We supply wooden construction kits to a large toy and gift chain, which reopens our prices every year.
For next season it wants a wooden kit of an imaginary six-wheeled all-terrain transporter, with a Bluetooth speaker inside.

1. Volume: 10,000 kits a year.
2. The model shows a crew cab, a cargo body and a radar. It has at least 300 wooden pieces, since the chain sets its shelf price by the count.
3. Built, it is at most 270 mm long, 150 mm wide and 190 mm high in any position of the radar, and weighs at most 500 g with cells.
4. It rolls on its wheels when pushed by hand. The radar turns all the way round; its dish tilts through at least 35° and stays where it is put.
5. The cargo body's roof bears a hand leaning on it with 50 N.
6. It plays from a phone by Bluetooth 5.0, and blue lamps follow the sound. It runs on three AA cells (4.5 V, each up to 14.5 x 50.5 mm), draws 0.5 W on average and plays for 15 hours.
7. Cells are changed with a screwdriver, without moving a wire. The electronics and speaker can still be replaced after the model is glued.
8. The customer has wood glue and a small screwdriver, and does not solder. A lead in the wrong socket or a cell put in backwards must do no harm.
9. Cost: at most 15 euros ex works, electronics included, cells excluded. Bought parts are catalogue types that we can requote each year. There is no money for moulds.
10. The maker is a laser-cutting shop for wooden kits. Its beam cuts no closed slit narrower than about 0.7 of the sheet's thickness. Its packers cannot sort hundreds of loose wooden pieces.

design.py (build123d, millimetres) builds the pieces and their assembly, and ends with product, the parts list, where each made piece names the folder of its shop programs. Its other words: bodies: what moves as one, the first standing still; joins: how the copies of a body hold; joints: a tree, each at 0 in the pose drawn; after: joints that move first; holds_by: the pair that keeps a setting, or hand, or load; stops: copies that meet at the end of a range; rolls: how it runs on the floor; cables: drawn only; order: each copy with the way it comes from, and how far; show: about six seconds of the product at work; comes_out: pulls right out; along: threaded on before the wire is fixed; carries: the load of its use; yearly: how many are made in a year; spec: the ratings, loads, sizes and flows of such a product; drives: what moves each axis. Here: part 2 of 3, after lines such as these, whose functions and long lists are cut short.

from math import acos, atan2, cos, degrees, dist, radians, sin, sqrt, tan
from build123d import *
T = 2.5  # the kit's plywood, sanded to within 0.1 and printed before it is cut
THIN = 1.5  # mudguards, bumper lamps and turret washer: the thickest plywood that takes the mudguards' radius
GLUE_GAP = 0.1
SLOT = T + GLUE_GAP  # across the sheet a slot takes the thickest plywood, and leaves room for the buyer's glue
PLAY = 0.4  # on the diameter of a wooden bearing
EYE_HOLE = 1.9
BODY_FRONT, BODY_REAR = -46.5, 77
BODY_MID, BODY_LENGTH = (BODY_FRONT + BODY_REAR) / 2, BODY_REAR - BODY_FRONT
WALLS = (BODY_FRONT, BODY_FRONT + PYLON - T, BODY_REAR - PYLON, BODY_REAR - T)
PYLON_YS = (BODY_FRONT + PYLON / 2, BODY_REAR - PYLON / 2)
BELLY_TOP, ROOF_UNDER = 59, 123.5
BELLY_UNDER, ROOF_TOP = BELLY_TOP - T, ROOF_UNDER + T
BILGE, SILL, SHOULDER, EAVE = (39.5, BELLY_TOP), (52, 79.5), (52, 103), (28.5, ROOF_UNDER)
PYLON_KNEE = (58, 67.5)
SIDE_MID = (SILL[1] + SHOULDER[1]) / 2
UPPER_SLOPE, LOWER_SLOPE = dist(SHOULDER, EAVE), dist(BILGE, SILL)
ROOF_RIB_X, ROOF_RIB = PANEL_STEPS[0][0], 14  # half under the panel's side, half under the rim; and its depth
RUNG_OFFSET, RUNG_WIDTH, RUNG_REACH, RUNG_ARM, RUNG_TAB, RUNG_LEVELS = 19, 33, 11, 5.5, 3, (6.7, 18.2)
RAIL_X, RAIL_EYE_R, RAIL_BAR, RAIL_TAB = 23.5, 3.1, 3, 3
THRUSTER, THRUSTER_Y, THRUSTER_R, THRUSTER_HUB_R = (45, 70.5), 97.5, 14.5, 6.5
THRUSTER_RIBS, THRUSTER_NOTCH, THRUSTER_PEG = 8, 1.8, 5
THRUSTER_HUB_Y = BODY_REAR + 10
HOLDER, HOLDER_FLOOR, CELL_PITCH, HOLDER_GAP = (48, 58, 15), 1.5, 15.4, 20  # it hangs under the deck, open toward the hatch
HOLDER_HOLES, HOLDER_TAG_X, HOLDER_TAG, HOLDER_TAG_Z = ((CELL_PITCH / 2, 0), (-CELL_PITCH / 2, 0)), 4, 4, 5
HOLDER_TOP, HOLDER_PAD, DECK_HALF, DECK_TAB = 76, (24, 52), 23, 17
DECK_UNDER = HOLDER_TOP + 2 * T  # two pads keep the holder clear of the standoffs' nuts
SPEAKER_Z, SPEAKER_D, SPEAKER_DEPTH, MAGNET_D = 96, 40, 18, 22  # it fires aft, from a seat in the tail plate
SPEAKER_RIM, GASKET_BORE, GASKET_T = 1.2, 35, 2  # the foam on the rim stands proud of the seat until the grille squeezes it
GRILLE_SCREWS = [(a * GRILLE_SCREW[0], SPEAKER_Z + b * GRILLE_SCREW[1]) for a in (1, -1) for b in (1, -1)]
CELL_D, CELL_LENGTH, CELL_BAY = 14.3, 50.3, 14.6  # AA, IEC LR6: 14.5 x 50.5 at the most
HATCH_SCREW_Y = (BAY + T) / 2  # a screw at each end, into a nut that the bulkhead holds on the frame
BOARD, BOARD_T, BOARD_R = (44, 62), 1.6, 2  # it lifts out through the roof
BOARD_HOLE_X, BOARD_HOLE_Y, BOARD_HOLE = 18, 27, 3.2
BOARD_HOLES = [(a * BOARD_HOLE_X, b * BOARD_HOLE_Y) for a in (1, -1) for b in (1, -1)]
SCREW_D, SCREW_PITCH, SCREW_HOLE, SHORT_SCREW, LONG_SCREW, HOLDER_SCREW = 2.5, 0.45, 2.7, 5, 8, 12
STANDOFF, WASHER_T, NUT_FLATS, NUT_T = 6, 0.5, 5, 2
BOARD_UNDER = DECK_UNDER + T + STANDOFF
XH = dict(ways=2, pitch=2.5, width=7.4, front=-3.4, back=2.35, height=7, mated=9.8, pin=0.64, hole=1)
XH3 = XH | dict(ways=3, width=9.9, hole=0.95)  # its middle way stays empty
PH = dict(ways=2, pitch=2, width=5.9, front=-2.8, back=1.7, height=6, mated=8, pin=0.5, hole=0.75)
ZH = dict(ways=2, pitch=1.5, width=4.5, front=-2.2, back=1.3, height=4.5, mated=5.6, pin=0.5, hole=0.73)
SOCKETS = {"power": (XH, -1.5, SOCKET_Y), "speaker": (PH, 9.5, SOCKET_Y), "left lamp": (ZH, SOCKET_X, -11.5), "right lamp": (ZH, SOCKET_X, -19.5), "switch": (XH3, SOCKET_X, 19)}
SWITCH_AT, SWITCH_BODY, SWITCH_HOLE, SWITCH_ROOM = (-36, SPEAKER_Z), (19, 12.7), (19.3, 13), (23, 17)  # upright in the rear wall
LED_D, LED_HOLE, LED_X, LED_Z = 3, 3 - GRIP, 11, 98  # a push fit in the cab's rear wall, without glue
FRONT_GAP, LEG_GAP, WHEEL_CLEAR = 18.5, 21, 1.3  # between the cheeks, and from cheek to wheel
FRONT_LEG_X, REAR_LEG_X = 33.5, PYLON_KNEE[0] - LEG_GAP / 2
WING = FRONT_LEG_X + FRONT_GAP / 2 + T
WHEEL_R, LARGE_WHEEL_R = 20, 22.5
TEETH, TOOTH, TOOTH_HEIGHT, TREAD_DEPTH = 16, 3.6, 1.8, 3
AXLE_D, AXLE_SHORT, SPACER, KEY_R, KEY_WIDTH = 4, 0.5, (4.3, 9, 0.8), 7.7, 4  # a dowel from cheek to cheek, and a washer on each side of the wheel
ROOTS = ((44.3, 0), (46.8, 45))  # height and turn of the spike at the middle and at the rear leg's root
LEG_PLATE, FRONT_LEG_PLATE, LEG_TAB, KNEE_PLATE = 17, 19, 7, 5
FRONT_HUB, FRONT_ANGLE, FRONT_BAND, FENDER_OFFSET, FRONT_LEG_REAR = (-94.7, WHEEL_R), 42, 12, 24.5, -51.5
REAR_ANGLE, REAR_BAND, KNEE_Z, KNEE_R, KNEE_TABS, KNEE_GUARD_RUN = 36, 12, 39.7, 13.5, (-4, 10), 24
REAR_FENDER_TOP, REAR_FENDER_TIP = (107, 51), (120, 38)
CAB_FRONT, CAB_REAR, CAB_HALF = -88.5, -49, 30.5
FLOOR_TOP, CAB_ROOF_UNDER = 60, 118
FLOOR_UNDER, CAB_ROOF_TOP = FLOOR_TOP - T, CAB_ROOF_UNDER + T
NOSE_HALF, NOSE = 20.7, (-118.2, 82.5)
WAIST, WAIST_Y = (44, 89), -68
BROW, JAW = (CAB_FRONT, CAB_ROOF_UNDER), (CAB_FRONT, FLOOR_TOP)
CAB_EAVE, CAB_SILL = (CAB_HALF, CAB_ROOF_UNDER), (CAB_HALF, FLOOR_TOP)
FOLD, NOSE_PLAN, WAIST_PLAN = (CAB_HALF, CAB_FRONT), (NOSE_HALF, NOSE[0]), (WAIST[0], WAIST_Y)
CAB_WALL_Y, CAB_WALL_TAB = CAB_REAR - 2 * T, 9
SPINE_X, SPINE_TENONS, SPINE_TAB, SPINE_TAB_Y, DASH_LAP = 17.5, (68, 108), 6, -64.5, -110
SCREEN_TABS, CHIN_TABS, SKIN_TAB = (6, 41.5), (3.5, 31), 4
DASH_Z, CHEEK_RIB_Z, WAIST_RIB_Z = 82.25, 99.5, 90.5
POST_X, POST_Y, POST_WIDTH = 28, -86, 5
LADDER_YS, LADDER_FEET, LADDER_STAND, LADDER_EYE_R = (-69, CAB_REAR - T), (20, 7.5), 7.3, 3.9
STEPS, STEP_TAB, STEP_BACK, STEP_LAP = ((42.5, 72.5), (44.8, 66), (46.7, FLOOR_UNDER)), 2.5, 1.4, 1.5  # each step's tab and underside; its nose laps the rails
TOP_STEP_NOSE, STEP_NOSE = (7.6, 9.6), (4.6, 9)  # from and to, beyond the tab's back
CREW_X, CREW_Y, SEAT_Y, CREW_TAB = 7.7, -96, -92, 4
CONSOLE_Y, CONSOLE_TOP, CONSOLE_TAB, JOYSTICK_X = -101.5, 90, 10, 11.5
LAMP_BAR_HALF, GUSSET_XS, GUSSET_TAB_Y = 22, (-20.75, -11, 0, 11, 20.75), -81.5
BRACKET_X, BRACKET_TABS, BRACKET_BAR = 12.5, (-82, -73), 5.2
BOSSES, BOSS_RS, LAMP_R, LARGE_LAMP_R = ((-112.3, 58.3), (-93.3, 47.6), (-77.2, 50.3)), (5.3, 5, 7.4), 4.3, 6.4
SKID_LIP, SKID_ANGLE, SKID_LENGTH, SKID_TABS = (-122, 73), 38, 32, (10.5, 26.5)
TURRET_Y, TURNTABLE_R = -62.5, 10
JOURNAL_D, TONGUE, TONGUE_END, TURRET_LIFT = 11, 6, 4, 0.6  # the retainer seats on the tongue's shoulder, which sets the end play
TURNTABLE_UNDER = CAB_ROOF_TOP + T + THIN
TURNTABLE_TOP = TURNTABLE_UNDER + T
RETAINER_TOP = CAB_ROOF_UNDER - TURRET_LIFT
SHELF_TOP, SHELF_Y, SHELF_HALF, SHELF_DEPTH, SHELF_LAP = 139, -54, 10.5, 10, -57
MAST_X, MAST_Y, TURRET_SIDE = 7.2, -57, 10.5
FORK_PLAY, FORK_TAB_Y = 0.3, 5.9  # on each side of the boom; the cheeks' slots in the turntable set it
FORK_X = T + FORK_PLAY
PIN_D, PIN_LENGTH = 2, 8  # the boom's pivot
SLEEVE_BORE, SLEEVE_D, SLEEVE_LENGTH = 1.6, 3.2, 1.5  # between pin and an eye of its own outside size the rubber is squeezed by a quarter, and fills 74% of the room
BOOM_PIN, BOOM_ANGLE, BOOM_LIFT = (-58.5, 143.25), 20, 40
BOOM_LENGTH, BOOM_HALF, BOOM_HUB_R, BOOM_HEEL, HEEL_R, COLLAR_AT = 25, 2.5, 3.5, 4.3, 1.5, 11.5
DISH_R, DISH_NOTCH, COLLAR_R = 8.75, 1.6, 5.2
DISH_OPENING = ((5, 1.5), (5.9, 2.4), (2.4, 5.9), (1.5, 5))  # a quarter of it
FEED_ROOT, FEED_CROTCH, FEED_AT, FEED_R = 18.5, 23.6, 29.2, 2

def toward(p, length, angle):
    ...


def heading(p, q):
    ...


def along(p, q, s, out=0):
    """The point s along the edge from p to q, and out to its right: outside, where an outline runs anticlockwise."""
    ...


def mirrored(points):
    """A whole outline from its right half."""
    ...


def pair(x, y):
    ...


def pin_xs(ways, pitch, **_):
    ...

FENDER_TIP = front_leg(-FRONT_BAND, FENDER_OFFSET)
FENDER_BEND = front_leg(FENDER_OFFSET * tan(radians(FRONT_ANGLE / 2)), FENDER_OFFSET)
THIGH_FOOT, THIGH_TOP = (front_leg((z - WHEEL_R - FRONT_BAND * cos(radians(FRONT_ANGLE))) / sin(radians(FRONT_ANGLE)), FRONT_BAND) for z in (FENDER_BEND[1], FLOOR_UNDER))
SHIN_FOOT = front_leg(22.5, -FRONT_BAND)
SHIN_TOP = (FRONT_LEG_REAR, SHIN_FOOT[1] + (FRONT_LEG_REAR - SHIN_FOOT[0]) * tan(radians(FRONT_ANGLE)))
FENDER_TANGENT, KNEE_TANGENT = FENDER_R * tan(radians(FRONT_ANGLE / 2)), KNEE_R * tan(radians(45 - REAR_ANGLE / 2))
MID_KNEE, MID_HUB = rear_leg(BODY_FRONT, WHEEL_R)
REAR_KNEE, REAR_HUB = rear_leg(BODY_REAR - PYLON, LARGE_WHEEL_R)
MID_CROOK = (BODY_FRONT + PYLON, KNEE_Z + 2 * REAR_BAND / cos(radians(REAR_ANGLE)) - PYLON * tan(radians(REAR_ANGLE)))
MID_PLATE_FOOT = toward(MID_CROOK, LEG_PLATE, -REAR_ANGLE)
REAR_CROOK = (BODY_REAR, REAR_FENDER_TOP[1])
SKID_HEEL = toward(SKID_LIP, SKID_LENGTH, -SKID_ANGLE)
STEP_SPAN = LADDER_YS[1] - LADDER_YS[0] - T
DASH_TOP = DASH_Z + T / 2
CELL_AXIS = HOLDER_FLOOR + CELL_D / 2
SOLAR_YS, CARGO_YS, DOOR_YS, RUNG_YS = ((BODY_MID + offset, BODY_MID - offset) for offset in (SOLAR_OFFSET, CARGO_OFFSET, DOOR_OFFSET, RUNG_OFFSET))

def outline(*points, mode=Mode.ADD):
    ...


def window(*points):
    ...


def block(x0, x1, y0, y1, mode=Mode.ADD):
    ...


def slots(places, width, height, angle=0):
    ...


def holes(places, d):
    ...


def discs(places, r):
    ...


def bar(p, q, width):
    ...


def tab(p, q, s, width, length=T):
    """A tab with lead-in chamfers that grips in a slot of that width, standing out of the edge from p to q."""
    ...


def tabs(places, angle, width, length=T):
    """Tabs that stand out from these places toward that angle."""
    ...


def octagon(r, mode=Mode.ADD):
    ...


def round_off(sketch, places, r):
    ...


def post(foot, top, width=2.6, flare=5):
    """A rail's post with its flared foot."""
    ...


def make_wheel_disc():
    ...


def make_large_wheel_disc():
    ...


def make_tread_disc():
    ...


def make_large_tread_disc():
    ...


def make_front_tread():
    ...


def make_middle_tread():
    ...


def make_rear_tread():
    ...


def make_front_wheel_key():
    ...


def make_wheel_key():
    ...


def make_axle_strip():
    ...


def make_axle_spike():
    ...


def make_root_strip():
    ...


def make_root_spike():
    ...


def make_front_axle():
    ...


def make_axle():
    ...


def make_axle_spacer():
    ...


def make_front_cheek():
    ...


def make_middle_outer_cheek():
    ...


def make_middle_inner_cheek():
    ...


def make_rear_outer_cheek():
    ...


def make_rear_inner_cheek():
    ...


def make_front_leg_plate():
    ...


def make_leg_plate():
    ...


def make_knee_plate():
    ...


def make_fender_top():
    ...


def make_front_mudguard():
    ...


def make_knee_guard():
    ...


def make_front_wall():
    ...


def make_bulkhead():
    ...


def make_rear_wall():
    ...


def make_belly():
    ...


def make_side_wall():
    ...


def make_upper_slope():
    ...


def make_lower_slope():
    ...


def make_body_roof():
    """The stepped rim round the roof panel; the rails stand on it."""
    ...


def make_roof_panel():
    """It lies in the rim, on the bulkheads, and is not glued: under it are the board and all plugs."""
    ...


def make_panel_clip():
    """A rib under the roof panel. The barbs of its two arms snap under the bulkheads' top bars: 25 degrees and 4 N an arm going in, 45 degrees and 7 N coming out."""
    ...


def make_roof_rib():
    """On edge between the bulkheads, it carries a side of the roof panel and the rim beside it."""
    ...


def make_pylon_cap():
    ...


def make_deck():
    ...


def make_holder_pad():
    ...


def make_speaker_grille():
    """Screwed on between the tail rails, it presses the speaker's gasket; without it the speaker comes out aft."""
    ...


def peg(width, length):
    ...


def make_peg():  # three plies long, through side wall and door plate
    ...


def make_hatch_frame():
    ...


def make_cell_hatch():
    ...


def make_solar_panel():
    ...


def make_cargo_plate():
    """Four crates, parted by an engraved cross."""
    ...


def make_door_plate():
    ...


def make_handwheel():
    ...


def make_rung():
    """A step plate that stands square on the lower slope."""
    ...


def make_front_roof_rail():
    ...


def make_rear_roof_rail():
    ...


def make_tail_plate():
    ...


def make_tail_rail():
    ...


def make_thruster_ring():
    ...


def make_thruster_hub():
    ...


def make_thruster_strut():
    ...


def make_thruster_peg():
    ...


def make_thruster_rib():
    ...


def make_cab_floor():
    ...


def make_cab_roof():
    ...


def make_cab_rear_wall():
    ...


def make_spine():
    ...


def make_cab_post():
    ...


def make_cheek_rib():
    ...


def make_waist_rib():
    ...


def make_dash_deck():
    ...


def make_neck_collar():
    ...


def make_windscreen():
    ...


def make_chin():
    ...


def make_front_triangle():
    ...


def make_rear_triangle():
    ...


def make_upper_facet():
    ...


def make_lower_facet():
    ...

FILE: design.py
# Fittings of the cab
def make_ladder_rail():
    feet = [(WAIST, CAB_EAVE, s) for s in LADDER_FEET] + [(CAB_SILL, WAIST, 27.5)]
    eyes = [along(*foot, T + LADDER_STAND) for foot in feet]
    path = [*eyes[:2], (53.7, 92.8), (53.7, 87.5), eyes[2], (46.3, 71.5)]
    with BuildPart() as part:
        with BuildSketch():
            outline(along(CAB_SILL, WAIST, T * tan(radians(90 - heading(CAB_SILL, WAIST))), T), (WING, FLOOR_TOP), (WING, 49.5), (47.3, 49.5), (50.5, 55), (50.8, FLOOR_TOP),
                    (48, 71), (48, 77), along(CAB_SILL, WAIST, 20, T))
            for foot, eye in zip(feet, eyes):
                post(along(*foot, T), eye, 3.2, 6.5)
            for s in LADDER_FEET:
                tabs([along(WAIST, CAB_EAVE, s, T)], heading(WAIST, CAB_EAVE) + 90, RAIL_TAB)
            for p, q in zip(path, path[1:]):
                bar(p, q, 3.5)
            discs(path[2:4], 1.75)
            discs(eyes, LADDER_EYE_R)
            holes(eyes, EYE_HOLE)
            slots([(x + STEP_TAB / 2, z + T / 2) for x, z in STEPS], STEP_TAB, SLOT)
        extrude(amount=T)
    return part.part


def ladder_step(nose):
    with BuildPart() as part:
        with BuildSketch():
            block(-STEP_BACK, nose[1], 0, STEP_SPAN / 2)
            block(*nose, 0, STEP_SPAN / 2 + STEP_LAP)
            tabs([(STEP_TAB / 2, STEP_SPAN / 2)], 90, STEP_TAB)
            mirror(about=Plane.XZ)
        extrude(amount=T)
    return part.part


def make_top_step():
    return ladder_step(TOP_STEP_NOSE)


def make_ladder_step():
    return ladder_step(STEP_NOSE)


def make_astronaut():
    with BuildPart() as part:
        with BuildSketch() as face:
            outline(*mirrored([(2.6, 0), (3, 7), (3.6, 9), (3.3, 16), (1.1, 16.5), (1.1, 18)]))
            round_off(face, pair(3.3, 16), 1.5)
            discs([(0, 18.3)], 1.9)
            tabs([(0, 0)], -90, CREW_TAB)
        extrude(amount=T)
    return part.part


def make_crew_seat():
    with BuildPart() as part:
        with BuildSketch() as face:
            outline(*mirrored([(4.2, 0), (4.2, 14), (2.6, 20)]))
            round_off(face, pair(2.6, 20), 2)
            tabs([(0, 0)], -90, CREW_TAB)
        extrude(amount=T)
    return part.part


def make_console():
    with BuildPart() as part:
        with BuildSketch():
            outline(*mirrored([(13.5, -4), (15.5, -2), (15.5, 4)]))
            slots([(0, 0)], CONSOLE_TAB, SLOT)
            slots([(JOYSTICK_X, 0)], SLOT, T)
        extrude(amount=T)
    return part.part


def make_console_stand():
    height = CONSOLE_TOP - T - DASH_TOP
    with BuildPart() as part:
        with BuildSketch():
            block(-9, 9, 0, height)
            tabs([(0, 0)], -90, CONSOLE_TAB)
            tabs([(0, height)], 90, CONSOLE_TAB)
        extrude(amount=T)
    return part.part


def make_joystick():
    with BuildPart() as part:
        with BuildSketch():
            post((0, 0), (0, 4.5), 1.5, 4)
            discs([(0, 4.5)], 1.4)
            tabs([(0, 0)], -90, T)
        extrude(amount=T)
    return part.part


def make_lamp_bar():
    with BuildPart() as part:
        with BuildSketch() as face:
            block(0, LAMP_BAR_HALF, -T, 0)
            block(8.5, LAMP_BAR_HALF, 0, 4.5)
            round_off(face, [(8.5, 4.5), (LAMP_BAR_HALF, 4.5)], 1.5)
            block(0, 3.5, 0, 5.7)
            block(0, 7.5, 5.7, 12.5)
            round_off(face, [(7.5, 5.7), (7.5, 12.5)], 0.8)
            slots([(0, 12.5)], 1, 7)
            mirror(about=Plane.YZ)
        extrude(amount=T)
    return part.part


def make_lamp_gusset():
    with BuildPart() as part:
        with BuildSketch():
            outline((CAB_FRONT + T, 0), (-77, 0), (-77, 3.3), (CAB_FRONT + T, 4.2))
            tabs([(GUSSET_TAB_Y, 0)], -90, RAIL_TAB)
        extrude(amount=T)
    return part.part


def make_bumper_bracket():
    with BuildPart() as part:
        with BuildSketch():
            for centre, radius in zip(BOSSES, BOSS_RS):
                with Locations(centre):
                    RegularPolygon(radius, 6)
            for p, q in zip(BOSSES, BOSSES[1:]):
                bar(p, q, BRACKET_BAR)
            outline((-116.5, 58), (-109, 58), (-109, 69), (-116.5, 69))
            bar(along(SKID_LIP, SKID_HEEL, SKID_TABS[1], 3), along(SKID_LIP, SKID_HEEL, SKID_TABS[1], -1), 7)
            window(SKID_LIP, SKID_HEEL, along(SKID_HEEL, SKID_LIP, 0, 10), along(SKID_LIP, SKID_HEEL, 0, -10))
            outline((-81, 53), (-74, 53), (-69, FLOOR_UNDER), (-86, FLOOR_UNDER))
            tabs([(y, FLOOR_UNDER) for y in BRACKET_TABS], 90, 5)
            for s in SKID_TABS:
                tab(SKID_HEEL, SKID_LIP, SKID_LENGTH - s, SKIN_TAB)
            slots(BOSSES, T, SLOT)
        extrude(amount=T)
    return part.part


def bumper_lamp(radius):
    """A hexagon that stands on a bracket's boss; a peg carries one on each face."""
    with BuildPart() as part:
        with BuildSketch():
            RegularPolygon(radius, 6)
            slots([(0, 0)], T, SLOT)
        extrude(amount=THIN)
    return part.part


def make_bumper_lamp():
    return bumper_lamp(LAMP_R)


def make_large_bumper_lamp():
    return bumper_lamp(LARGE_LAMP_R)


def make_lamp_peg():
    return peg(T, T + 2 * THIN)


def make_skid():
    with BuildPart() as part:
        with BuildSketch():
            outline((0, 0), (15, 0), (19, 10), (24, 21), (20, SKID_LENGTH), (0, SKID_LENGTH))
            window((0, 4), (10, 4), (7.5, 9), (0, 9))
            window((0, 12.5), (8, 12.5), (0, 24))
            window((15.5, 14), (20, 21), (15.5, 24))
            slots([(BRACKET_X, s) for s in SKID_TABS], SLOT, SKIN_TAB)
            mirror(about=Plane.YZ)
        extrude(amount=T)
    return part.part


# Radar
def make_turret_base():
    with BuildPart() as part:
        with BuildSketch():
            outline(*mirrored([(13, -12.5), (20.5, -5.5), (20.5, 4), (13, 11)]))
            Circle((JOURNAL_D + PLAY) / 2, mode=Mode.SUBTRACT)
            slots(pair(SPINE_X, SPINE_TAB_Y - TURRET_Y), SLOT, SPINE_TAB)  # under the pads
        extrude(amount=T)
    return part.part


def make_turret_pad():
    with BuildPart() as part:
        with BuildSketch():
            outline((11.5, -6.5), (17.5, -6.5), (19, -5), (19, 1.5), (11.5, 1.5))
        extrude(amount=T)
    return part.part


def tongue_disc(d, thickness=T, tongue=TONGUE):
    with BuildPart() as part:
        with BuildSketch():
            Circle(d / 2)
            slots([(0, 0)], SLOT, tongue)
        extrude(amount=thickness)
    return part.part


def make_turntable():
    with BuildPart() as part:
        with BuildSketch():
            Circle(TURNTABLE_R)
            slots([(0, 0)], SLOT, TONGUE)
            slots([*pair(FORK_X, FORK_TAB_Y), *pair(FORK_X, -FORK_TAB_Y), *pair(FORK_X + T, 0)], SLOT, T)  # for cheeks and feet
        extrude(amount=T)
    return part.part


def make_turret_washer():
    return tongue_disc(JOURNAL_D + 5, THIN)


def make_turret_journal():
    return tongue_disc(JOURNAL_D)


def make_turret_retainer():
    return tongue_disc(JOURNAL_D + 4, tongue=TONGUE_END)


def boom_point(u, v):
    """u along the boom from its pin, v up."""
    return toward(toward(BOOM_PIN, u, 180 - BOOM_ANGLE), v, 90 - BOOM_ANGLE)


def pillar(*top):
    outline((-71.7, TURNTABLE_TOP), (-53.5, TURNTABLE_TOP), (-53.5, SHELF_TOP), *top, (-63.7, 134.5), (-65.9, 132.2), (-69.3, 132))


def make_turret_core():
    with BuildPart() as part:
        with BuildSketch():
            pillar((-60.5, SHELF_TOP), boom_point(3.2, -BOOM_HALF), boom_point(4.8, -BOOM_HALF))
            block(SHELF_LAP, -50, SHELF_TOP - T, SHELF_TOP, Mode.SUBTRACT)
            tabs([(TURRET_Y, TURNTABLE_TOP)], -90, TONGUE, TURNTABLE_TOP - RETAINER_TOP)
            tabs([(TURRET_Y, RETAINER_TOP)], -90, TONGUE_END)
        extrude(amount=T)
    return part.part


def make_turret_cheek():
    with BuildPart() as part:
        with BuildSketch():
            pillar((-56, BOOM_PIN[1]), (-62, BOOM_PIN[1]))
            with Locations(BOOM_PIN):
                RegularPolygon(4, 6)
            block(SHELF_LAP, -50, SHELF_TOP - T, SHELF_TOP + GLUE_GAP, Mode.SUBTRACT)
            tabs([(TURRET_Y + side * FORK_TAB_Y, TURNTABLE_TOP) for side in (1, -1)], -90, T)
            holes([BOOM_PIN], PIN_D + GLUE_GAP)
        extrude(amount=T)
    return part.part


def make_turret_foot():
    with BuildPart() as part:
        with BuildSketch():
            outline((-70, 0), (-59.8, 0), (-63.2, 4.3), (-67.8, 4.3))
            tabs([(TURRET_Y, 0)], -90, T)
        extrude(amount=T)
    return part.part


def make_turret_shelf():
    pillar_half = FORK_X + SLOT / 2 + GLUE_GAP
    with BuildPart() as part:
        with BuildSketch():
            block(-SHELF_HALF, SHELF_HALF, SHELF_Y - SHELF_DEPTH / 2, SHELF_Y + SHELF_DEPTH / 2)
            block(-pillar_half, pillar_half, SHELF_Y - SHELF_DEPTH, SHELF_LAP, Mode.SUBTRACT)
            slots([(MAST_X, MAST_Y + T / 2)], RAIL_TAB, SLOT)
        extrude(amount=T)
    return part.part


def turret_side(height):
    with BuildPart() as part:
        with BuildSketch():
            outline(*mirrored([(SHELF_DEPTH / 2 + 1.2, 0), (SHELF_DEPTH / 2, height)]))
        extrude(amount=T)
    return part.part


def make_turret_side():
    return turret_side(TURRET_SIDE)


def make_turret_liner():
    return turret_side(TURRET_SIDE - T)


def make_mast():
    with BuildPart() as part:
        with BuildSketch():
            outline(*mirrored([(2.9, 0), (2.6, 4), (1.1, 4), (1.1, 17)]))
            with Locations((0, 8.3)):
                SlotOverall(4, 1.4)
            discs([(0, 17)], 1.8)
            tabs([(0, 0)], -90, RAIL_TAB)
        extrude(amount=T)
    return part.part


def dish_arm(root):
    """One of the four arms from the collars out to the dish's rim."""
    start, rim = COLLAR_AT + 2 * T, BOOM_LENGTH - T
    return [(start, root), (start, COLLAR_R), (rim - 1.5, DISH_R), (BOOM_LENGTH, DISH_R), (BOOM_LENGTH, DISH_R - DISH_NOTCH), (rim, DISH_R - DISH_NOTCH), (rim, DISH_R - 3), (FEED_ROOT, root)]


def make_boom():
    heel = toward((0, 0), BOOM_HEEL, 180 + 90 - degrees(acos((BOOM_PIN[1] - SHELF_TOP - HEEL_R) / BOOM_HEEL)) - BOOM_ANGLE - BOOM_LIFT)
    with BuildPart() as part:
        with BuildSketch():
            block(0, COLLAR_AT, 0, BOOM_HALF)
            block(COLLAR_AT, FEED_ROOT, 0, BOOM_HUB_R)
            outline(*dish_arm(BOOM_HUB_R))
            outline((FEED_ROOT, BOOM_HUB_R), (FEED_CROTCH, 0), (FEED_AT, 0), (FEED_AT - FEED_R, 1.1), (FEED_ROOT + 1.5, 6))  # a leg of the feed, out through the dish
            mirror(about=Plane.XZ)
            discs([(FEED_AT, 0)], FEED_R)
            Circle(BOOM_HUB_R)
            bar((0, 0), heel, 2 * HEEL_R)
            discs([heel], HEEL_R)  # meets the shelf with the boom raised
            Circle(SLEEVE_D / 2, mode=Mode.SUBTRACT)
        extrude(amount=T)
    return part.part


def make_boom_collar():
    with BuildPart() as part:
        with BuildSketch():
            octagon(COLLAR_R)
            slots([(0, 0)], SLOT, 2 * BOOM_HUB_R)
            slots(pair(COLLAR_R, 0), 2 * (COLLAR_R - BOOM_HUB_R), SLOT)
        extrude(amount=T)
    return part.part


def make_dish_rib():
    with BuildPart() as part:
        with BuildSketch():
            outline(*dish_arm(BOOM_HUB_R))
            block(COLLAR_AT, COLLAR_AT + 2 * T, BOOM_HUB_R, COLLAR_R)
        extrude(amount=T)
    return part.part


def make_dish():
    with BuildPart() as part:
        with BuildSketch():
            Circle(DISH_R)
            window(*mirrored([*((x, -y) for x, y in reversed(DISH_OPENING)), *DISH_OPENING]))
            with PolarLocations(DISH_R, 4):
                Rectangle(2 * DISH_NOTCH, SLOT, mode=Mode.SUBTRACT)
        extrude(amount=T)
    return part.part


# Board and bought parts
def make_audio_board():
    with BuildPart() as part:
        with BuildSketch():
            RectangleRounded(*BOARD, BOARD_R)
            holes(BOARD_HOLES, BOARD_HOLE)
            for series, x, y in SOCKETS.values():
                holes([(x + pin, y) for pin in pin_xs(**series)], series["hole"])
        extrude(amount=BOARD_T)
    return part.part


def make_standoff():
    with BuildPart() as part:
        with BuildSketch():
            RegularPolygon(NUT_FLATS / 2, 6, major_radius=False)
        extrude(amount=STANDOFF)
        Cylinder(SCREW_D / 2, 2 * STANDOFF, align=(Align.CENTER, Align.CENTER, Align.MIN))
        Cylinder(SCREW_D / 2, STANDOFF - 1.5, align=(Align.CENTER, Align.CENTER, Align.MIN), mode=Mode.SUBTRACT)
    return part.part


def pan_screw(length):
    r = SCREW_D / 2
    return turned((0, -length), (r - 0.3, -length), (r, 0.3 - length), (r, 0), (2.5, 0), (2.5, 0.9), (1.45, 2.1), (0, 2.1))


def make_board_screw():
    return pan_screw(SHORT_SCREW)


def make_screw():
    return pan_screw(LONG_SCREW)


def make_holder_screw():
    return pan_screw(HOLDER_SCREW)


def make_washer():
    return ring(SCREW_HOLE, 6, WASHER_T)


def make_nut():
    with BuildPart() as part:
        with BuildSketch():
            RegularPolygon(NUT_FLATS / 2, 6, major_radius=False)
            Circle(SCREW_D / 2, mode=Mode.SUBTRACT)
        extrude(amount=NUT_T)
    return part.part


def header(ways, pitch, width, front, back, height, pin, **_):
    """A socket with a keyway in its back wall."""
    with BuildPart() as part:
        with BuildSketch():
            block(-width / 2, width / 2, front, back)
        extrude(amount=height)
        with BuildSketch(Plane.XY.offset(1.5)):
            block(0.5 - width / 2, width / 2 - 0.5, front + 0.5, back - 0.5)
            block(-0.5, 0.5, back - 0.5, back)
        extrude(amount=height, mode=Mode.SUBTRACT)
        with BuildSketch(), Locations(*((x, 0) for x in pin_xs(ways, pitch))):
            Rectangle(pin, pin)
        extrude(amount=-3.4)
    return part.part


def housing(width, front, back, height, mated, **_):
    """A plug as it sits in its socket."""
    with BuildPart() as part:
        with BuildSketch(Plane.XY.offset(1.5)):
            block(0.48 - width / 2, width / 2 - 0.48, front + 0.5, back - 0.5)
            block(-0.45, 0.45, back - 0.5, back - 0.1)
        extrude(amount=height - 1.5)
        with BuildSketch(Plane.XY.offset(height)):
            block(-width / 2, width / 2, front, back)
        extrude(amount=mated - height)
    return part.part


def make_socket():
    return header(**PH)


def make_plug():
    return housing(**PH)


def make_power_socket():
    return header(**XH)


def make_power_plug():
    return housing(**XH)


def make_switch_socket():
    return header(**XH3)


def make_switch_plug():
    return housing(**XH3)


def make_lamp_socket():
    return header(**ZH)


def make_lamp_plug():
    return housing(**ZH)


def make_speaker():
    r, magnet, rim = SPEAKER_D / 2, MAGNET_D / 2, SPEAKER_RIM - T
    with BuildPart() as part:
        with BuildSketch(Plane.XZ):
            outline((0, -SPEAKER_DEPTH), (magnet, -SPEAKER_DEPTH), (magnet, -11), (13, -10), (r - 2, -5), (r - 2, -T), (r, -T), (r, rim), (GASKET_BORE / 2, rim), (r - 3, -1.5), (6, -6), (3.5, -4.5), (0, -4))
        revolve(axis=Axis.Z)
        with Locations((15, 3, -10), (15, -3, -10)):
            Box(5, 2, 0.5)
    return part.part


def make_speaker_gasket():  # at its free thickness
    return ring(GASKET_BORE, SPEAKER_D, GASKET_T)


def make_cell_holder():
    room = HOLDER[1] - 3
    with BuildPart() as part:
        Box(*HOLDER, align=(Align.CENTER, Align.CENTER, Align.MIN))
        with BuildSketch(Plane.XZ), Locations(*((k * CELL_PITCH, CELL_AXIS) for k in (-1, 0, 1))):
            Circle(CELL_BAY / 2)
            Rectangle(CELL_D - 0.8, HOLDER[2], align=(Align.CENTER, Align.MIN))
        extrude(amount=room / 2, both=True, mode=Mode.SUBTRACT)
        with BuildSketch(Plane.XY.offset(HOLDER_FLOOR)):  # open across its middle, for a finger and the screws
            Rectangle(HOLDER[0], HOLDER_GAP)
        extrude(amount=HOLDER[2], mode=Mode.SUBTRACT)
        with Locations(*HOLDER_HOLES):
            Hole(SCREW_HOLE / 2)
        for k in (-1, 0, 1):  # a spring at each cell's foot, a stud at its cap
            way, contact = (-1) ** k, (room - CELL_LENGTH) / 2
            with Locations(Plane((k * CELL_PITCH, -way * room / 2, CELL_AXIS), z_dir=(0, way, 0))):
                Cone(4, 2.5, contact, align=(Align.CENTER, Align.CENTER, Align.MIN))
            with Locations(Plane((k * CELL_PITCH, way * room / 2, CELL_AXIS), z_dir=(0, -way, 0))):
                Cylinder(2.5, contact, align=(Align.CENTER, Align.CENTER, Align.MIN))
        with Locations(*((x, (HOLDER[1] + HOLDER_TAG) / 2, HOLDER_TAG_Z) for x in (-HOLDER_TAG_X, HOLDER_TAG_X))):
            Box(2, HOLDER_TAG, 0.5)
    return part.part


def turned(*profile):
    with BuildPart() as part:
        with BuildSketch(Plane.XZ):
            outline(*profile)
        revolve(axis=Axis.Z)
    return part.part


def ring(bore, d, length):
    return turned((bore / 2, 0), (d / 2, 0), (d / 2, length), (bore / 2, length))


def make_cell():
    r = CELL_D / 2
    return turned((0, 0), (r - 0.4, 0), (r, 0.5), (r, 48.6), (r - 0.4, 49.1), (2.55, 49.1), (2.55, CELL_LENGTH), (0, CELL_LENGTH))


def make_pin():
    r = PIN_D / 2
    return turned((0, 0), (r - 0.2, 0), (r, 0.2), (r, PIN_LENGTH - 0.2), (r - 0.2, PIN_LENGTH), (0, PIN_LENGTH))


def make_friction_sleeve():  # at its free sizes; stretched on the pin and squeezed in the eye it is 1.85 long
    return ring(SLEEVE_BORE, SLEEVE_D, SLEEVE_LENGTH)


def make_switch():
    with BuildPart() as part:
        Box(*SWITCH_BODY, 11, align=(Align.CENTER, Align.CENTER, Align.MAX))
        Box(21, 15, 2, align=(Align.CENTER, Align.CENTER, Align.MIN))
        with BuildSketch(Plane.XZ):  # an arm at each end catches behind the wall
            outline(*mirrored([(9.4, -6), (10.2, -T - GLUE_GAP)]))
        extrude(amount=3, both=True)
        with BuildSketch(Plane.XZ):
            outline((-8.3, 2), (8.3, 2), (8.3, 5.1), (0, 3.1), (-8.3, 3.1))
        extrude(amount=5, both=True)
        with Locations((3.5, 0, -11), (-3.5, 0, -11)):
            Box(0.8, 4.8, 6.1, align=(Align.CENTER, Align.CENTER, Align.MAX))
    return part.part


def make_led():
    with BuildPart() as part:
        Cylinder(1.9, 1, align=(Align.CENTER, Align.CENTER, Align.MIN))
        Cylinder(LED_D / 2, 3.7, align=(Align.CENTER, Align.CENTER, Align.MIN))
        with Locations((0, 0, 3.7)):
            Sphere(LED_D / 2)
        with Locations((1.25, 0, 0), (-1.25, 0, 0)):
            Box(0.5, 0.5, 4, align=(Align.CENTER, Align.CENTER, Align.MAX))
    return part.part


# Places of flat pieces
def level(z, x=0, y=0):
    return Plane((x, y, z), (1, 0, 0), (0, 0, 1)).location


def upright(x, y=0, z=0):
    """Lengthwise, about that x."""
    return Plane((x - T / 2, y, z), (0, 1, 0), (1, 0, 0)).location


def across(y, x=0, z=0):
    """Crosswise, with its front face at that y."""
    return Plane((x, y + T, z), (1, 0, 0), (0, -1, 0)).location


def outward(p, q):
    return (lambda x, z: (x, 0, z))(*toward((0, 0), 1, heading(p, q) - 90))


def on_section(p, q, y=0):
    """Outside the edge from p to q of a cross section."""
    return Plane((p[0], y, p[1]), (0, 1, 0), outward(p, q)).location


def left_of(p, q):
    return (0, *toward((0, 0), 1, heading(p, q) + 90))


def on_profile(p, q, x=0):
    """On the left of the edge from p to q of a side view."""
    return Plane((x, *p), (1, 0, 0), left_of(p, q)).location


def plan_normal(p, q):
    return (*toward((0, 0), 1, heading(p, q) - 90), 0)


def on_plan(p, q):
    """Upright from the fold, outside the edge from p to q of the cab's plan."""
    return Plane((*FOLD, 0), (q[0] - p[0], q[1] - p[1], 0), plan_normal(p, q)).location


def twin(v):
    x, y, z = v
    return -x, y, z


def both(*places):
    """The places on the left side, then their twins on the right, where a flat piece is only turned over."""
    planes = [Plane(place) for place in places]
    return [*places, *(Plane(twin(p.origin + p.z_dir * T), twin(p.x_dir), twin(-p.z_dir)).location for p in planes)]


def both_faces_out(*places):
    """The places on the left side of the body, then those on the right, where a piece is turned end for end."""
    return [*places, *(Pos(0, 2 * BODY_MID) * Rot(0, 0, 180) * place for place in places)]


def copies(piece, places):
    return [place * piece for place in places]


SIDES = (1, -1)
ON_EDGE = Rot(90, 0, 0) * Pos(0, 0, -T / 2)
# Each wheel: the middle of its leg, its hub, the slope of its leg and the gap between the cheeks
WHEELS = [(side * x, hub, angle, gap) for x, hub, angle, gap in ((FRONT_LEG_X, FRONT_HUB, FRONT_ANGLE, FRONT_GAP), (REAR_LEG_X, MID_HUB, -REAR_ANGLE, LEG_GAP),
                                                                 (REAR_LEG_X, REAR_HUB, -REAR_ANGLE, LEG_GAP)) for side in SIDES]
WHEEL_NAMES = [f"{axle} {side} wheel" for axle in ("front", "middle", "rear") for side in ("left", "right")]
HUBS = [Plane((x, *hub), (0, 1, 0), (1, 0, 0)).location for x, hub, *_ in WHEELS]


def axle_end(x, centre, angle, gap, way):
    return Plane((x + way * (gap / 2 + T), *centre), (0, *toward((0, 0), 1, angle)), (way, 0, 0)).location


AXLE_ENDS = [axle_end(*wheel, way * SIDES[k % 2]) for k, wheel in enumerate(WHEELS) for way in (-1, 1)]  # inner, outer
ROOT_ENDS = [axle_end(side * REAR_LEG_X, (y, z), turn, LEG_GAP, side) for y, (z, turn) in zip(PYLON_YS, ROOTS) for side in SIDES]
CHEEK_OFFSET = (LEG_GAP + T) / 2
FRONT_PLATE_EDGES = [(along(THIGH_FOOT, THIGH_TOP, FRONT_LEG_PLATE), THIGH_FOOT), (SHIN_FOOT, SHIN_TOP)]
REAR_PLATE_EDGES = [(MID_PLATE_FOOT, MID_CROOK), (REAR_FENDER_TIP, REAR_FENDER_TOP)]
BOOM = Plane((T / 2, *BOOM_PIN), (0, *toward((0, 0), 1, 180 - BOOM_ANGLE)), (-1, 0, 0)).location
BOOM_WAY = (0, *toward((0, 0), 1, 180 - BOOM_ANGLE))
BOOM_AXIS = Plane((0, *BOOM_PIN), (-1, 0, 0), BOOM_WAY).location
THRUSTERS = [Plane((side * THRUSTER[0], 0, THRUSTER[1]), (1, 0, 0), (0, 1, 0)).location for side in SIDES]
FACE_DOWN = Rot(0, 180, 0)
BOARD_PLACE = level(BOARD_UNDER, y=BODY_MID)
STANDOFFS = [BOARD_PLACE * Pos(*place) * FACE_DOWN for place in BOARD_HOLES]
HOLDER_PLACE = level(HOLDER_TOP, y=BODY_MID) * FACE_DOWN
HATCH_SCREW_YS = [BODY_MID - HATCH_SCREW_Y, BODY_MID + HATCH_SCREW_Y]
WASHERS = [*(place * Pos(0, 0, STANDOFF + T) for place in STANDOFFS), *(level(DECK_UNDER + T, x, BODY_MID + y) for x, y in HOLDER_HOLES)]
DOOR_PEG_PLACES = both_faces_out(*(across(y - T / 2, SILL[0] + T / 2, SIDE_MID) * Rot(0, 0, 90) for y in DOOR_YS))
LEDS = [Plane((side * LED_X, CAB_WALL_Y + T + 1, LED_Z), (1, 0, 0), (0, -1, 0)).location for side in SIDES]
GRILLE_FACE = BODY_REAR + 2 * T
BRACKET_BOSSES = [[Plane((side * BRACKET_X, *boss), (0, 1, 0), (1, 0, 0)).location for side in SIDES] for boss in BOSSES]


def discs_of(wheels, depth):
    return [HUBS[k] * Pos(0, 0, side * (WHEELS[k][3] / 2 - WHEEL_CLEAR - depth - T / 2) - T / 2) for k in wheels for side in SIDES]


def round_hubs(hubs, radius, count):
    return [hub * Rot(0, 0, 360 * k / count) * Plane((radius, 0, 0), (0, 1, 0), (1, 0, 0)).location for hub in hubs for k in range(count)]


def sockets_of(series):
    return [BOARD_PLACE * Pos(x, y, BOARD_T) for kind, x, y in SOCKETS.values() if kind is series]


def rung_place(y, s):
    return on_section(BILGE, SILL, y) * Pos(0, s, T) * ON_EDGE


def step_place(x, z):
    return level(z, x, LADDER_YS[1] - STEP_SPAN / 2)


def lamps_on(bosses):
    return [boss * Pos(0, 0, side * (T + THIN) / 2 - THIN / 2) for boss in bosses for side in SIDES]


def facing_aft(x, z, y):
    return Plane((x, y, z), (1, 0, 0), (0, 1, 0)).location


def guard_place(x, corner, start, tangent):
    """A mudguard whose first straight part runs from start toward the corner of its bend."""
    (y, z), way = along(corner, start, tangent), heading(start, corner)
    inward = way + (90 if start[1] > corner[1] else -90)
    return Plane((x, y, z), (0, *toward((0, 0), 1, way)), (0, *toward((0, 0), 1, inward))).location


if __name__ == "__main__":
    assembly = Compound(children=[
        level(BELLY_UNDER) * make_belly(),  # Belly-1
        across(WALLS[0]) * make_front_wall(),  # Front wall-1
        *copies(make_bulkhead(), map(across, WALLS[1:3])),  # Bulkhead
        across(WALLS[3]) * make_rear_wall(),  # Rear wall-1

        *copies(make_lower_slope(), both(on_section(BILGE, SILL, BODY_MID))),  # Lower slope
        *copies(make_pylon_cap(), both(*(on_section(PYLON_KNEE, SILL, y) for y in PYLON_YS))),  # Pylon cap
        *copies(make_side_wall(), both_faces_out(on_section(SILL, SHOULDER))),  # Side wall
        *copies(make_upper_slope(), both_faces_out(on_section(SHOULDER, EAVE))),  # Upper slope
        *copies(make_roof_rib(), both(upright(ROOF_RIB_X, BODY_MID, ROOF_UNDER - ROOF_RIB))),  # Roof rib
        level(ROOF_UNDER) * make_body_roof(),  # Body roof-1
        level(ROOF_UNDER, y=BODY_MID) * make_roof_panel(),  # Roof panel-1
        upright(0, BODY_MID, ROOF_UNDER) * make_panel_clip(),  # Panel clip-1
        level(DECK_UNDER, y=BODY_MID) * make_deck(),  # Deck-1
        *copies(make_holder_pad(), [level(DECK_UNDER - k * T, y=BODY_MID) for k in (1, 2)]),  # Holder pad
        across(BODY_REAR + T) * make_speaker_grille(),  # Speaker grille-1
        level(BELLY_TOP, y=BODY_MID) * make_hatch_frame(),  # Hatch frame-1
        level(BELLY_UNDER, y=BODY_MID) * make_cell_hatch(),  # Cell hatch-1
        *copies(make_peg(), DOOR_PEG_PLACES),  # Peg
        upright((T - PIN_LENGTH) / 2, *BOOM_PIN) * make_pin(),  # Pin-1
        upright((T - SLEEVE_LENGTH) / 2, *BOOM_PIN) * make_friction_sleeve(),  # Friction sleeve-1
        *copies(make_solar_panel(), both(*(on_section(SHOULDER, EAVE, y) * Pos(0, UPPER_SLOPE / 2, T) for y in SOLAR_YS))),  # Solar panel
        *copies(make_cargo_plate(), both_faces_out(*(upright(SILL[0] + 1.5 * T, y, SIDE_MID) for y in CARGO_YS))),  # Cargo plate
        *copies(make_door_plate(), both_faces_out(*(upright(SILL[0] + 1.5 * T, y, SIDE_MID) for y in DOOR_YS))),  # Door plate
        *copies(make_handwheel(), both_faces_out(*(upright(SILL[0] + 2.5 * T, y, SIDE_MID) for y in DOOR_YS))),  # Handwheel
        *copies(make_rung(), both(*(rung_place(y, s) for y in RUNG_YS for s in RUNG_LEVELS))),  # Rung
        *copies(make_front_roof_rail(), both(upright(RAIL_X))),  # Front roof rail
        *copies(make_rear_roof_rail(), both(upright(RAIL_X))),  # Rear roof rail
        across(BODY_REAR) * make_tail_plate(),  # Tail plate-1
        *copies(make_tail_rail(), both(upright(RAIL_X))),  # Tail rail
        *copies(make_thruster_strut(), [place * Pos(0, 0, BODY_REAR) * Rot(0, 0, 90) * ON_EDGE for place in THRUSTERS]),  # Thruster strut
        *copies(make_thruster_hub(), [place * Pos(0, 0, THRUSTER_HUB_Y) for place in THRUSTERS]),  # Thruster hub
        *copies(make_thruster_peg(), [place * Pos(0, 0, BODY_REAR) * ON_EDGE for place in THRUSTERS]),  # Thruster peg
        *copies(make_thruster_ring(), [place * Pos(0, 0, THRUSTER_Y) for place in THRUSTERS]),  # Thruster ring
        *copies(make_thruster_rib(), [place * Rot(0, 0, 360 * k / THRUSTER_RIBS) * ON_EDGE for place in THRUSTERS for k in range(THRUSTER_RIBS)]),  # Thruster rib
        *copies(make_front_cheek(), both(*(upright(FRONT_LEG_X + way * (FRONT_GAP + T) / 2) for way in (-1, 1)))),  # Front cheek
        *copies(make_middle_inner_cheek(), both(upright(REAR_LEG_X - CHEEK_OFFSET))),  # Middle inner cheek
        *copies(make_middle_outer_cheek(), both(upright(REAR_LEG_X + CHEEK_OFFSET))),  # Middle outer cheek
        *copies(make_rear_inner_cheek(), both(upright(REAR_LEG_X - CHEEK_OFFSET))),  # Rear inner cheek
        *copies(make_rear_outer_cheek(), both(upright(REAR_LEG_X + CHEEK_OFFSET))),  # Rear outer cheek
        *copies(make_front_mudguard(), [guard_place(side * FRONT_LEG_X, FENDER_BEND, FENDER_TIP, FENDER_TANGENT) for side in SIDES]),  # Front mudguard
        *copies(make_knee_guard(), [guard_place(side * REAR_LEG_X, knee, (knee[0], BELLY_UNDER), KNEE_TANGENT) for knee in (MID_KNEE, REAR_KNEE) for side in SIDES]),  # Knee guard
        *copies(make_front_leg_plate(), [on_profile(*edge, side * FRONT_LEG_X) for edge in FRONT_PLATE_EDGES for side in SIDES]),  # Front leg plate
        *copies(make_leg_plate(), [on_profile(*edge, side * REAR_LEG_X) for edge in REAR_PLATE_EDGES for side in SIDES]),  # Leg plate
        *copies(make_knee_plate(), [across(y, side * REAR_LEG_X, BELLY_UNDER - KNEE_PLATE) for y in (WALLS[1], WALLS[3]) for side in SIDES]),  # Knee plate
        *copies(make_fender_top(), [level(REAR_CROOK[1] - T, side * REAR_LEG_X, BODY_REAR) for side in SIDES]),  # Fender top
        *copies(make_axle_strip(), [end * ON_EDGE for end in AXLE_ENDS]),  # Axle strip
        *copies(make_axle_spike(), [end * Rot(0, 0, 90) * ON_EDGE for end in AXLE_ENDS]),  # Axle spike
        *copies(make_root_strip(), [end * ON_EDGE for end in ROOT_ENDS]),  # Root strip
        *copies(make_root_spike(), [end * Rot(0, 0, 90) * ON_EDGE for end in ROOT_ENDS]),  # Root spike
        *copies(make_axle_spacer(), [end * Pos(0, 0, -T - SPACER[2]) for end in AXLE_ENDS]),  # Axle spacer
        *copies(make_front_axle(), HUBS[:2]),  # Front axle
        *copies(make_axle(), HUBS[2:]),  # Axle
        *copies(make_wheel_disc(), discs_of(range(4), 0)),  # Wheel disc
        *copies(make_large_wheel_disc(), discs_of((4, 5), 0)),  # Large wheel disc
        *copies(make_tread_disc(), discs_of(range(4), T)),  # Tread disc
        *copies(make_large_tread_disc(), discs_of((4, 5), T)),  # Large tread disc
        *copies(make_front_tread(), round_hubs(HUBS[:2], WHEEL_R - TREAD_DEPTH, TEETH)),  # Front tread
        *copies(make_middle_tread(), round_hubs(HUBS[2:4], WHEEL_R - TREAD_DEPTH, TEETH)),  # Middle tread
        *copies(make_rear_tread(), round_hubs(HUBS[4:], LARGE_WHEEL_R - TREAD_DEPTH, TEETH)),  # Rear tread
        *copies(make_front_wheel_key(), round_hubs(HUBS[:2], KEY_R - T / 2, 2)),  # Front wheel key
        *copies(make_wheel_key(), round_hubs(HUBS[2:], KEY_R - T / 2, 2)),  # Wheel key
        level(FLOOR_UNDER) * make_cab_floor(),  # Cab floor-1
        level(CAB_ROOF_UNDER) * make_cab_roof(),  # Cab roof-1
        across(CAB_WALL_Y) * make_cab_rear_wall(),  # Cab rear wall-1
        *copies(make_spine(), both(upright(SPINE_X))),  # Spine
        *copies(make_cab_post(), both(across(POST_Y))),  # Cab post
        *copies(make_cheek_rib(), both(level(CHEEK_RIB_Z - T / 2))),  # Cheek rib
        *copies(make_waist_rib(), both(level(WAIST_RIB_Z - T / 2))),  # Waist rib
        level(DASH_Z - T / 2) * make_dash_deck(),  # Dash deck-1
        *copies(make_neck_collar(), [across(BODY_FRONT - k * T) for k in (2, 1)]),  # Neck collar
        on_profile(NOSE, BROW) * make_windscreen(),  # Windscreen-1
        on_profile(JAW, NOSE) * make_chin(),  # Chin-1
        *copies(make_front_triangle(), both(on_plan(NOSE_PLAN, FOLD))),  # Front triangle
        *copies(make_rear_triangle(), both(on_plan(FOLD, WAIST_PLAN))),  # Rear triangle
        *copies(make_upper_facet(), both(on_section(WAIST, CAB_EAVE))),  # Upper facet
        *copies(make_lower_facet(), both(on_section(WAIST, CAB_SILL) * Pos(0, 0, -T))),  # Lower facet
        *copies(make_ladder_rail(), both(*map(across, LADDER_YS))),  # Ladder rail
        *copies(make_top_step(), both(step_place(*STEPS[0]))),  # Top step
        *copies(make_ladder_step(), both(*(step_place(*step) for step in STEPS[1:]))),  # Ladder step
        *copies(make_astronaut(), [across(CREW_Y, side * CREW_X, DASH_TOP) for side in SIDES]),  # Astronaut
        *copies(make_crew_seat(), [across(SEAT_Y, side * CREW_X, DASH_TOP) for side in SIDES]),  # Crew seat
        level(CONSOLE_TOP - T, y=CONSOLE_Y) * make_console(),  # Console-1
        across(CONSOLE_Y - T / 2, z=DASH_TOP) * make_console_stand(),  # Console stand-1
        upright(JOYSTICK_X, CONSOLE_Y, CONSOLE_TOP) * make_joystick(),  # Joystick-1
        across(CAB_FRONT, z=CAB_ROOF_TOP) * make_lamp_bar(),  # Lamp bar-1
        *copies(make_lamp_gusset(), [upright(x, z=CAB_ROOF_TOP) for x in GUSSET_XS]),  # Lamp gusset
        *copies(make_bumper_bracket(), both(upright(BRACKET_X))),  # Bumper bracket
        *copies(make_bumper_lamp(), lamps_on(BRACKET_BOSSES[0] + BRACKET_BOSSES[1])),  # Bumper lamp
        *copies(make_large_bumper_lamp(), lamps_on(BRACKET_BOSSES[2])),  # Large bumper lamp
        *copies(make_lamp_peg(), [boss * ON_EDGE for bosses in BRACKET_BOSSES for boss in bosses]),  # Lamp peg
        on_profile(SKID_LIP, SKID_HEEL) * make_skid(),  # Skid-1
        level(CAB_ROOF_TOP, y=TURRET_Y) * make_turret_base(),  # Turret base-1
        *copies(make_turret_pad(), both(level(CAB_ROOF_TOP + T, y=TURRET_Y))),  # Turret pad
        level(TURNTABLE_UNDER, y=TURRET_Y) * make_turntable(),  # Turntable-1
        level(CAB_ROOF_TOP + T, y=TURRET_Y) * make_turret_washer(),  # Turret washer-1
        *copies(make_turret_journal(), [level(z, y=TURRET_Y) for z in (CAB_ROOF_TOP, CAB_ROOF_UNDER)]),  # Turret journal
        level(RETAINER_TOP - T, y=TURRET_Y) * make_turret_retainer(),  # Turret retainer-1
        upright(0) * make_turret_core(),  # Turret core-1
        *copies(make_turret_cheek(), both(upright(FORK_X))),  # Turret cheek
        *copies(make_turret_foot(), both(upright(FORK_X + T, z=TURNTABLE_TOP))),  # Turret foot
        level(SHELF_TOP - T) * make_turret_shelf(),  # Turret shelf-1
        *copies(make_turret_liner(), both(upright(SHELF_HALF - T / 2, SHELF_Y, SHELF_TOP - TURRET_SIDE))),  # Turret liner
        *copies(make_turret_side(), both(upright(SHELF_HALF + T / 2, SHELF_Y, SHELF_TOP - TURRET_SIDE))),  # Turret side
        across(MAST_Y, MAST_X, SHELF_TOP) * make_mast(),  # Mast-1
        BOOM * make_boom(),  # Boom-1
        *copies(make_boom_collar(), [BOOM_AXIS * Pos(0, 0, COLLAR_AT + k * T) for k in (1, 0)]),  # Boom collar
        *copies(make_dish_rib(), [BOOM * Pos(0, 0, T / 2) * Rot(side * 90, 0, 0) * Pos(0, 0, -T / 2) for side in (-1, 1)]),  # Dish rib
        BOOM_AXIS * Pos(0, 0, BOOM_LENGTH - T) * make_dish(),  # Dish-1
        BOARD_PLACE * make_audio_board(),  # Audio board-1
        *copies(make_standoff(), STANDOFFS),  # Standoff
        *copies(make_washer(), WASHERS),  # Washer
        *copies(make_nut(), [*(place * Pos(0, 0, WASHER_T) for place in WASHERS), *(level(BELLY_TOP + T, y=y) * Rot(0, 0, 90) for y in HATCH_SCREW_YS)]),  # Nut
        *copies(make_board_screw(), [BOARD_PLACE * Pos(*place, BOARD_T) for place in BOARD_HOLES]),  # Board screw
        *copies(make_holder_screw(), [HOLDER_PLACE * Pos(*place, HOLDER_FLOOR) for place in HOLDER_HOLES]),  # Holder screw
        *copies(make_nut(), [facing_aft(*place, BODY_REAR - NUT_T) for place in GRILLE_SCREWS]),  # Nut
        *copies(make_washer(), [facing_aft(*place, GRILLE_FACE) for place in GRILLE_SCREWS]),  # Washer
        *copies(make_screw(), [facing_aft(*place, GRILLE_FACE + WASHER_T) for place in GRILLE_SCREWS]),  # Grille screw
        *copies(make_screw(), [level(BELLY_UNDER, y=y) * FACE_DOWN for y in HATCH_SCREW_YS]),  # Hatch screw
        *copies(make_power_socket(), sockets_of(XH)),  # Power socket
        *copies(make_power_plug(), sockets_of(XH)),  # Power plug
        *copies(make_switch_socket(), sockets_of(XH3)),  # Switch socket
        *copies(make_switch_plug(), sockets_of(XH3)),  # Switch plug
        *copies(make_socket(), sockets_of(PH)),  # Socket
        *copies(make_plug(), sockets_of(PH)),  # Plug
        *copies(make_lamp_socket(), sockets_of(ZH)),  # Lamp socket
        *copies(make_lamp_plug(), sockets_of(ZH)),  # Lamp plug
        facing_aft(0, SPEAKER_Z, BODY_REAR + T) * make_speaker(),  # Speaker-1
        facing_aft(0, SPEAKER_Z, BODY_REAR + SPEAKER_RIM) * make_speaker_gasket(),  # Speaker gasket-1
        HOLDER_PLACE * make_cell_holder(),  # Cell holder-1
        *copies(make_cell(), [HOLDER_PLACE * Plane((k * CELL_PITCH, -(-1) ** k * CELL_LENGTH / 2, CELL_AXIS), z_dir=(0, (-1) ** k, 0)).location for k in (-1, 0, 1)]),  # Cell
        facing_aft(*SWITCH_AT, BODY_REAR) * Rot(0, 0, 90) * make_switch(),  # Switch-1
        *copies(make_led(), LEDS),  # LED
    ])


# The pieces by the main colour of their faces. The sheets are printed before they are cut, so the cut edges stay bare and take the glue
SILVER, ORANGE, BLACK, BROWN, BLUE = "#d9dce1 paint", "#c0681e paint", "#26262a paint", "#7c4226 paint", "#1c4a78 paint"
WHITE, GREY = "#f1f2f4 paint", "#b8b2aa paint"
PLYWOOD = {
    SILVER: """Belly, Front wall, Bulkhead, Rear wall, Lower slope, Pylon cap, Side wall, Upper slope, Roof rib, Deck, Holder pad, Speaker grille, Rung,
        Hatch frame, Cell hatch, Door plate, Tail plate, Thruster ring, Front mudguard, Knee guard, Front leg plate, Leg plate, Knee plate, Fender top, Axle strip, Axle spike,
        Root strip, Root spike, Peg, Cab roof, Neck collar, Windscreen, Chin, Front triangle, Rear triangle, Upper facet, Lower facet, Astronaut, Joystick, Lamp bar,
        Skid, Bumper lamp, Large bumper lamp, Turret base, Turret pad, Turret washer, Turret journal, Turret retainer, Turret core, Turret cheek, Mast, Boom, Dish""",
    ORANGE: """Cargo plate, Front roof rail, Rear roof rail, Tail rail, Front cheek, Middle inner cheek, Middle outer cheek, Rear inner cheek, Rear outer cheek,
        Wheel disc, Large wheel disc, Ladder rail, Lamp gusset, Bumper bracket, Lamp peg, Turret foot, Turret side, Boom collar, Dish rib""",
    BLACK: "Solar panel, Front tread, Middle tread, Rear tread, Cab rear wall, Spine, Dash deck, Console stand",
    BROWN: """Thruster strut, Thruster hub, Thruster peg, Thruster rib, Tread disc, Large tread disc, Front wheel key, Wheel key, Cab post, Cheek rib, Waist rib, Crew seat, Turntable,
        Turret shelf, Turret liner, Cab floor, Top step, Ladder step""",
    BLUE: "Console",
    WHITE: "Roof panel, Panel clip, Handwheel",
    GREY: "Body roof",
}
MADE = {name.strip(): {"material": "plywood", "finish": finish} for finish, names in PLYWOOD.items() for name in names.split(",")}
MADE |= dict.fromkeys(("Front axle", "Axle"), {"material": "beech", "finish": "beech"})
MADE |= {"Audio board": {"material": "FR4", "finish": "green plastic"}}
DRIVER = f"speaker 40 mm, 4 ohm 3 W, with a foam gasket {GASKET_T} thick on its rim of {SPEAKER_RIM}"
BOUGHT = {
    "Pin": {"bought": "ISO2338 2x8"},
    "Friction sleeve": {"bought": "rubber tube 1.6 x 3.2, 1.5 long", "material": "rubber NBR", "finish": "black rubber", "grams": 0.01},
    "Axle spacer": {"bought": "NYLON M4"},
    "Standoff": {"bought": "hex standoff M2.5 x 6 + 6, male and female", "material": "brass", "finish": "brass", "grams": 1.1, "threads": [
        {"male": False, "d": SCREW_D, "pitch": SCREW_PITCH, "from": [0, 0, 0], "to": [0, 0, STANDOFF - 1.5]},
        {"male": True, "d": SCREW_D, "pitch": SCREW_PITCH, "from": [0, 0, STANDOFF], "to": [0, 0, 2 * STANDOFF]}]},
    "Washer": {"bought": "ISO7089 M2.5"},
    "Nut": {"bought": "ISO4032 M2.5"},
    "Board screw": {"bought": "ISO7045 M2.5x5"},
    "Holder screw": {"bought": "ISO7045 M2.5x12"},
    "Grille screw": {"bought": "ISO7045 M2.5x8"},
    "Hatch screw": {"bought": "ISO7045 M2.5x8"},
    "Power socket": {"bought": "JST XH header B2B-XH-A, 3 A", "material": "PA6", "finish": "white plastic", "grams": 0.2},
    "Power plug": {"bought": "JST XH plug XHP-2, 3 A", "material": "PA6", "finish": "white plastic", "grams": 0.2},
    "Switch socket": {"bought": "JST XH header B3B-XH-A, three ways, 3 A", "material": "PA6", "finish": "white plastic", "grams": 0.3},
    "Switch plug": {"bought": "JST XH plug XHP-3, three ways, 3 A", "material": "PA6", "finish": "white plastic", "grams": 0.2},
    "Lamp socket": {"bought": "JST ZH header B2B-ZR, 1 A", "material": "PA6", "finish": "white plastic", "grams": 0.06},
    "Lamp plug": {"bought": "JST ZH plug ZHR-2, 1 A", "material": "PA6", "finish": "white plastic", "grams": 0.04},
    "Socket": {"bought": "JST PH header B2B-PH-K-S, 2 A", "material": "PA6", "finish": "white plastic", "grams": 0.1},
    "Plug": {"bought": "JST PH plug PHR-2, 2 A", "material": "PA6", "finish": "white plastic", "grams": 0.1},
    "Speaker": {"bought": DRIVER, "material": "steel", "finish": "black plastic", "grams": 27},
    "Speaker gasket": {"bought": DRIVER, "material": "foam", "finish": "black rubber", "grams": 0.05},
    "Cell holder": {"bought": "battery holder 3 x AA in series, with spring contacts, two screw holes and leads", "material": "ABS", "finish": "black plastic", "grams": 12},
    "Cell": {"bought": "CELL AA", "grams": 23},
    "Switch": {"bought": "SWITCH rocker", "finish": "black plastic"},
    "LED": {"bought": "LED 3", "finish": "blue plastic"},
}

# Order of assembly; each step also names the pieces that it is joined to
UP, DOWN, FORE, AFT = (0, 0, 1), (0, 0, -1), (0, -1, 0), (0, 1, 0)
JOINS = []


def each(name, count, first=1):
    return [f"{name}-{first + k}" for k in range(count)]


def join(these, those, how="glue"):
    JOINS.extend([a, b, how] for a in these for b in those)


def put(names, way, onto=(), how="glue", travel=130):
    join(names, onto, how)
    return {"put": names, "from": list(way), "travel": travel}


def built_aside(name, steps, way, travel=200):
    return [{"group": name, "steps": steps}, {"put": ["@" + name], "from": list(way), "travel": travel}]


def first(names):
    return {"put": names}


def handed(way, k):
    return twin(way) if k % 2 else way


def put_both(name, way, onto, count=1, how="glue"):
    """The left copies, then the right ones; onto gives what each side is joined to."""
    return [put(each(name, count, k * count + 1), handed(way, k), onto(k + 1), how) for k in (0, 1)]


def side_steps(k):
    """A side wall and an upper slope; each gets its trim while it lies on the table."""
    wall, slope, out, up = f"Side wall-{k + 1}", f"Upper slope-{k + 1}", handed((1, 0, 0), k), handed(outward(SHOULDER, EAVE), k)
    join([wall, slope], CROSS_WALLS)
    trimmed_wall = [first([wall]), put(each("Cargo plate", 2, 2 * k + 1), out, [wall])]
    for n in (2 * k + 1, 2 * k + 2):
        peg, door = f"Peg-{n}", f"Door plate-{n}"
        trimmed_wall += [put([peg], out, [wall]), put([door], out, [wall, peg]), put([f"Handwheel-{n}"], out, [door])]
    trimmed_slope = [first([slope]), put(each("Solar panel", 2, 2 * k + 1), up, [slope])]
    return built_aside(f"side wall {k + 1}", trimmed_wall, out) + built_aside(f"upper slope {k + 1}", trimmed_slope, up)


def plug_in(plugs, sockets):
    """Down through the open roof, each into its socket."""
    JOINS.extend([plug, socket, "press"] for plug, socket in zip(plugs, sockets))
    return put(plugs, UP)


def wheel_copies(k):
    """A wheel's outer discs, inner discs, treads and keys."""
    outer, inner = ("Large wheel disc", "Large tread disc") if k > 3 else ("Wheel disc", "Tread disc")
    keys = each("Wheel key", 2, 2 * k - 3) if k > 1 else each("Front wheel key", 2, 2 * k + 1)
    return each(outer, 2, 2 * (k % 4) + 1), each(inner, 2, 2 * (k % 4) + 1), each(("Front", "Middle", "Rear")[k // 2] + " tread", TEETH, TEETH * (k % 2) + 1), keys
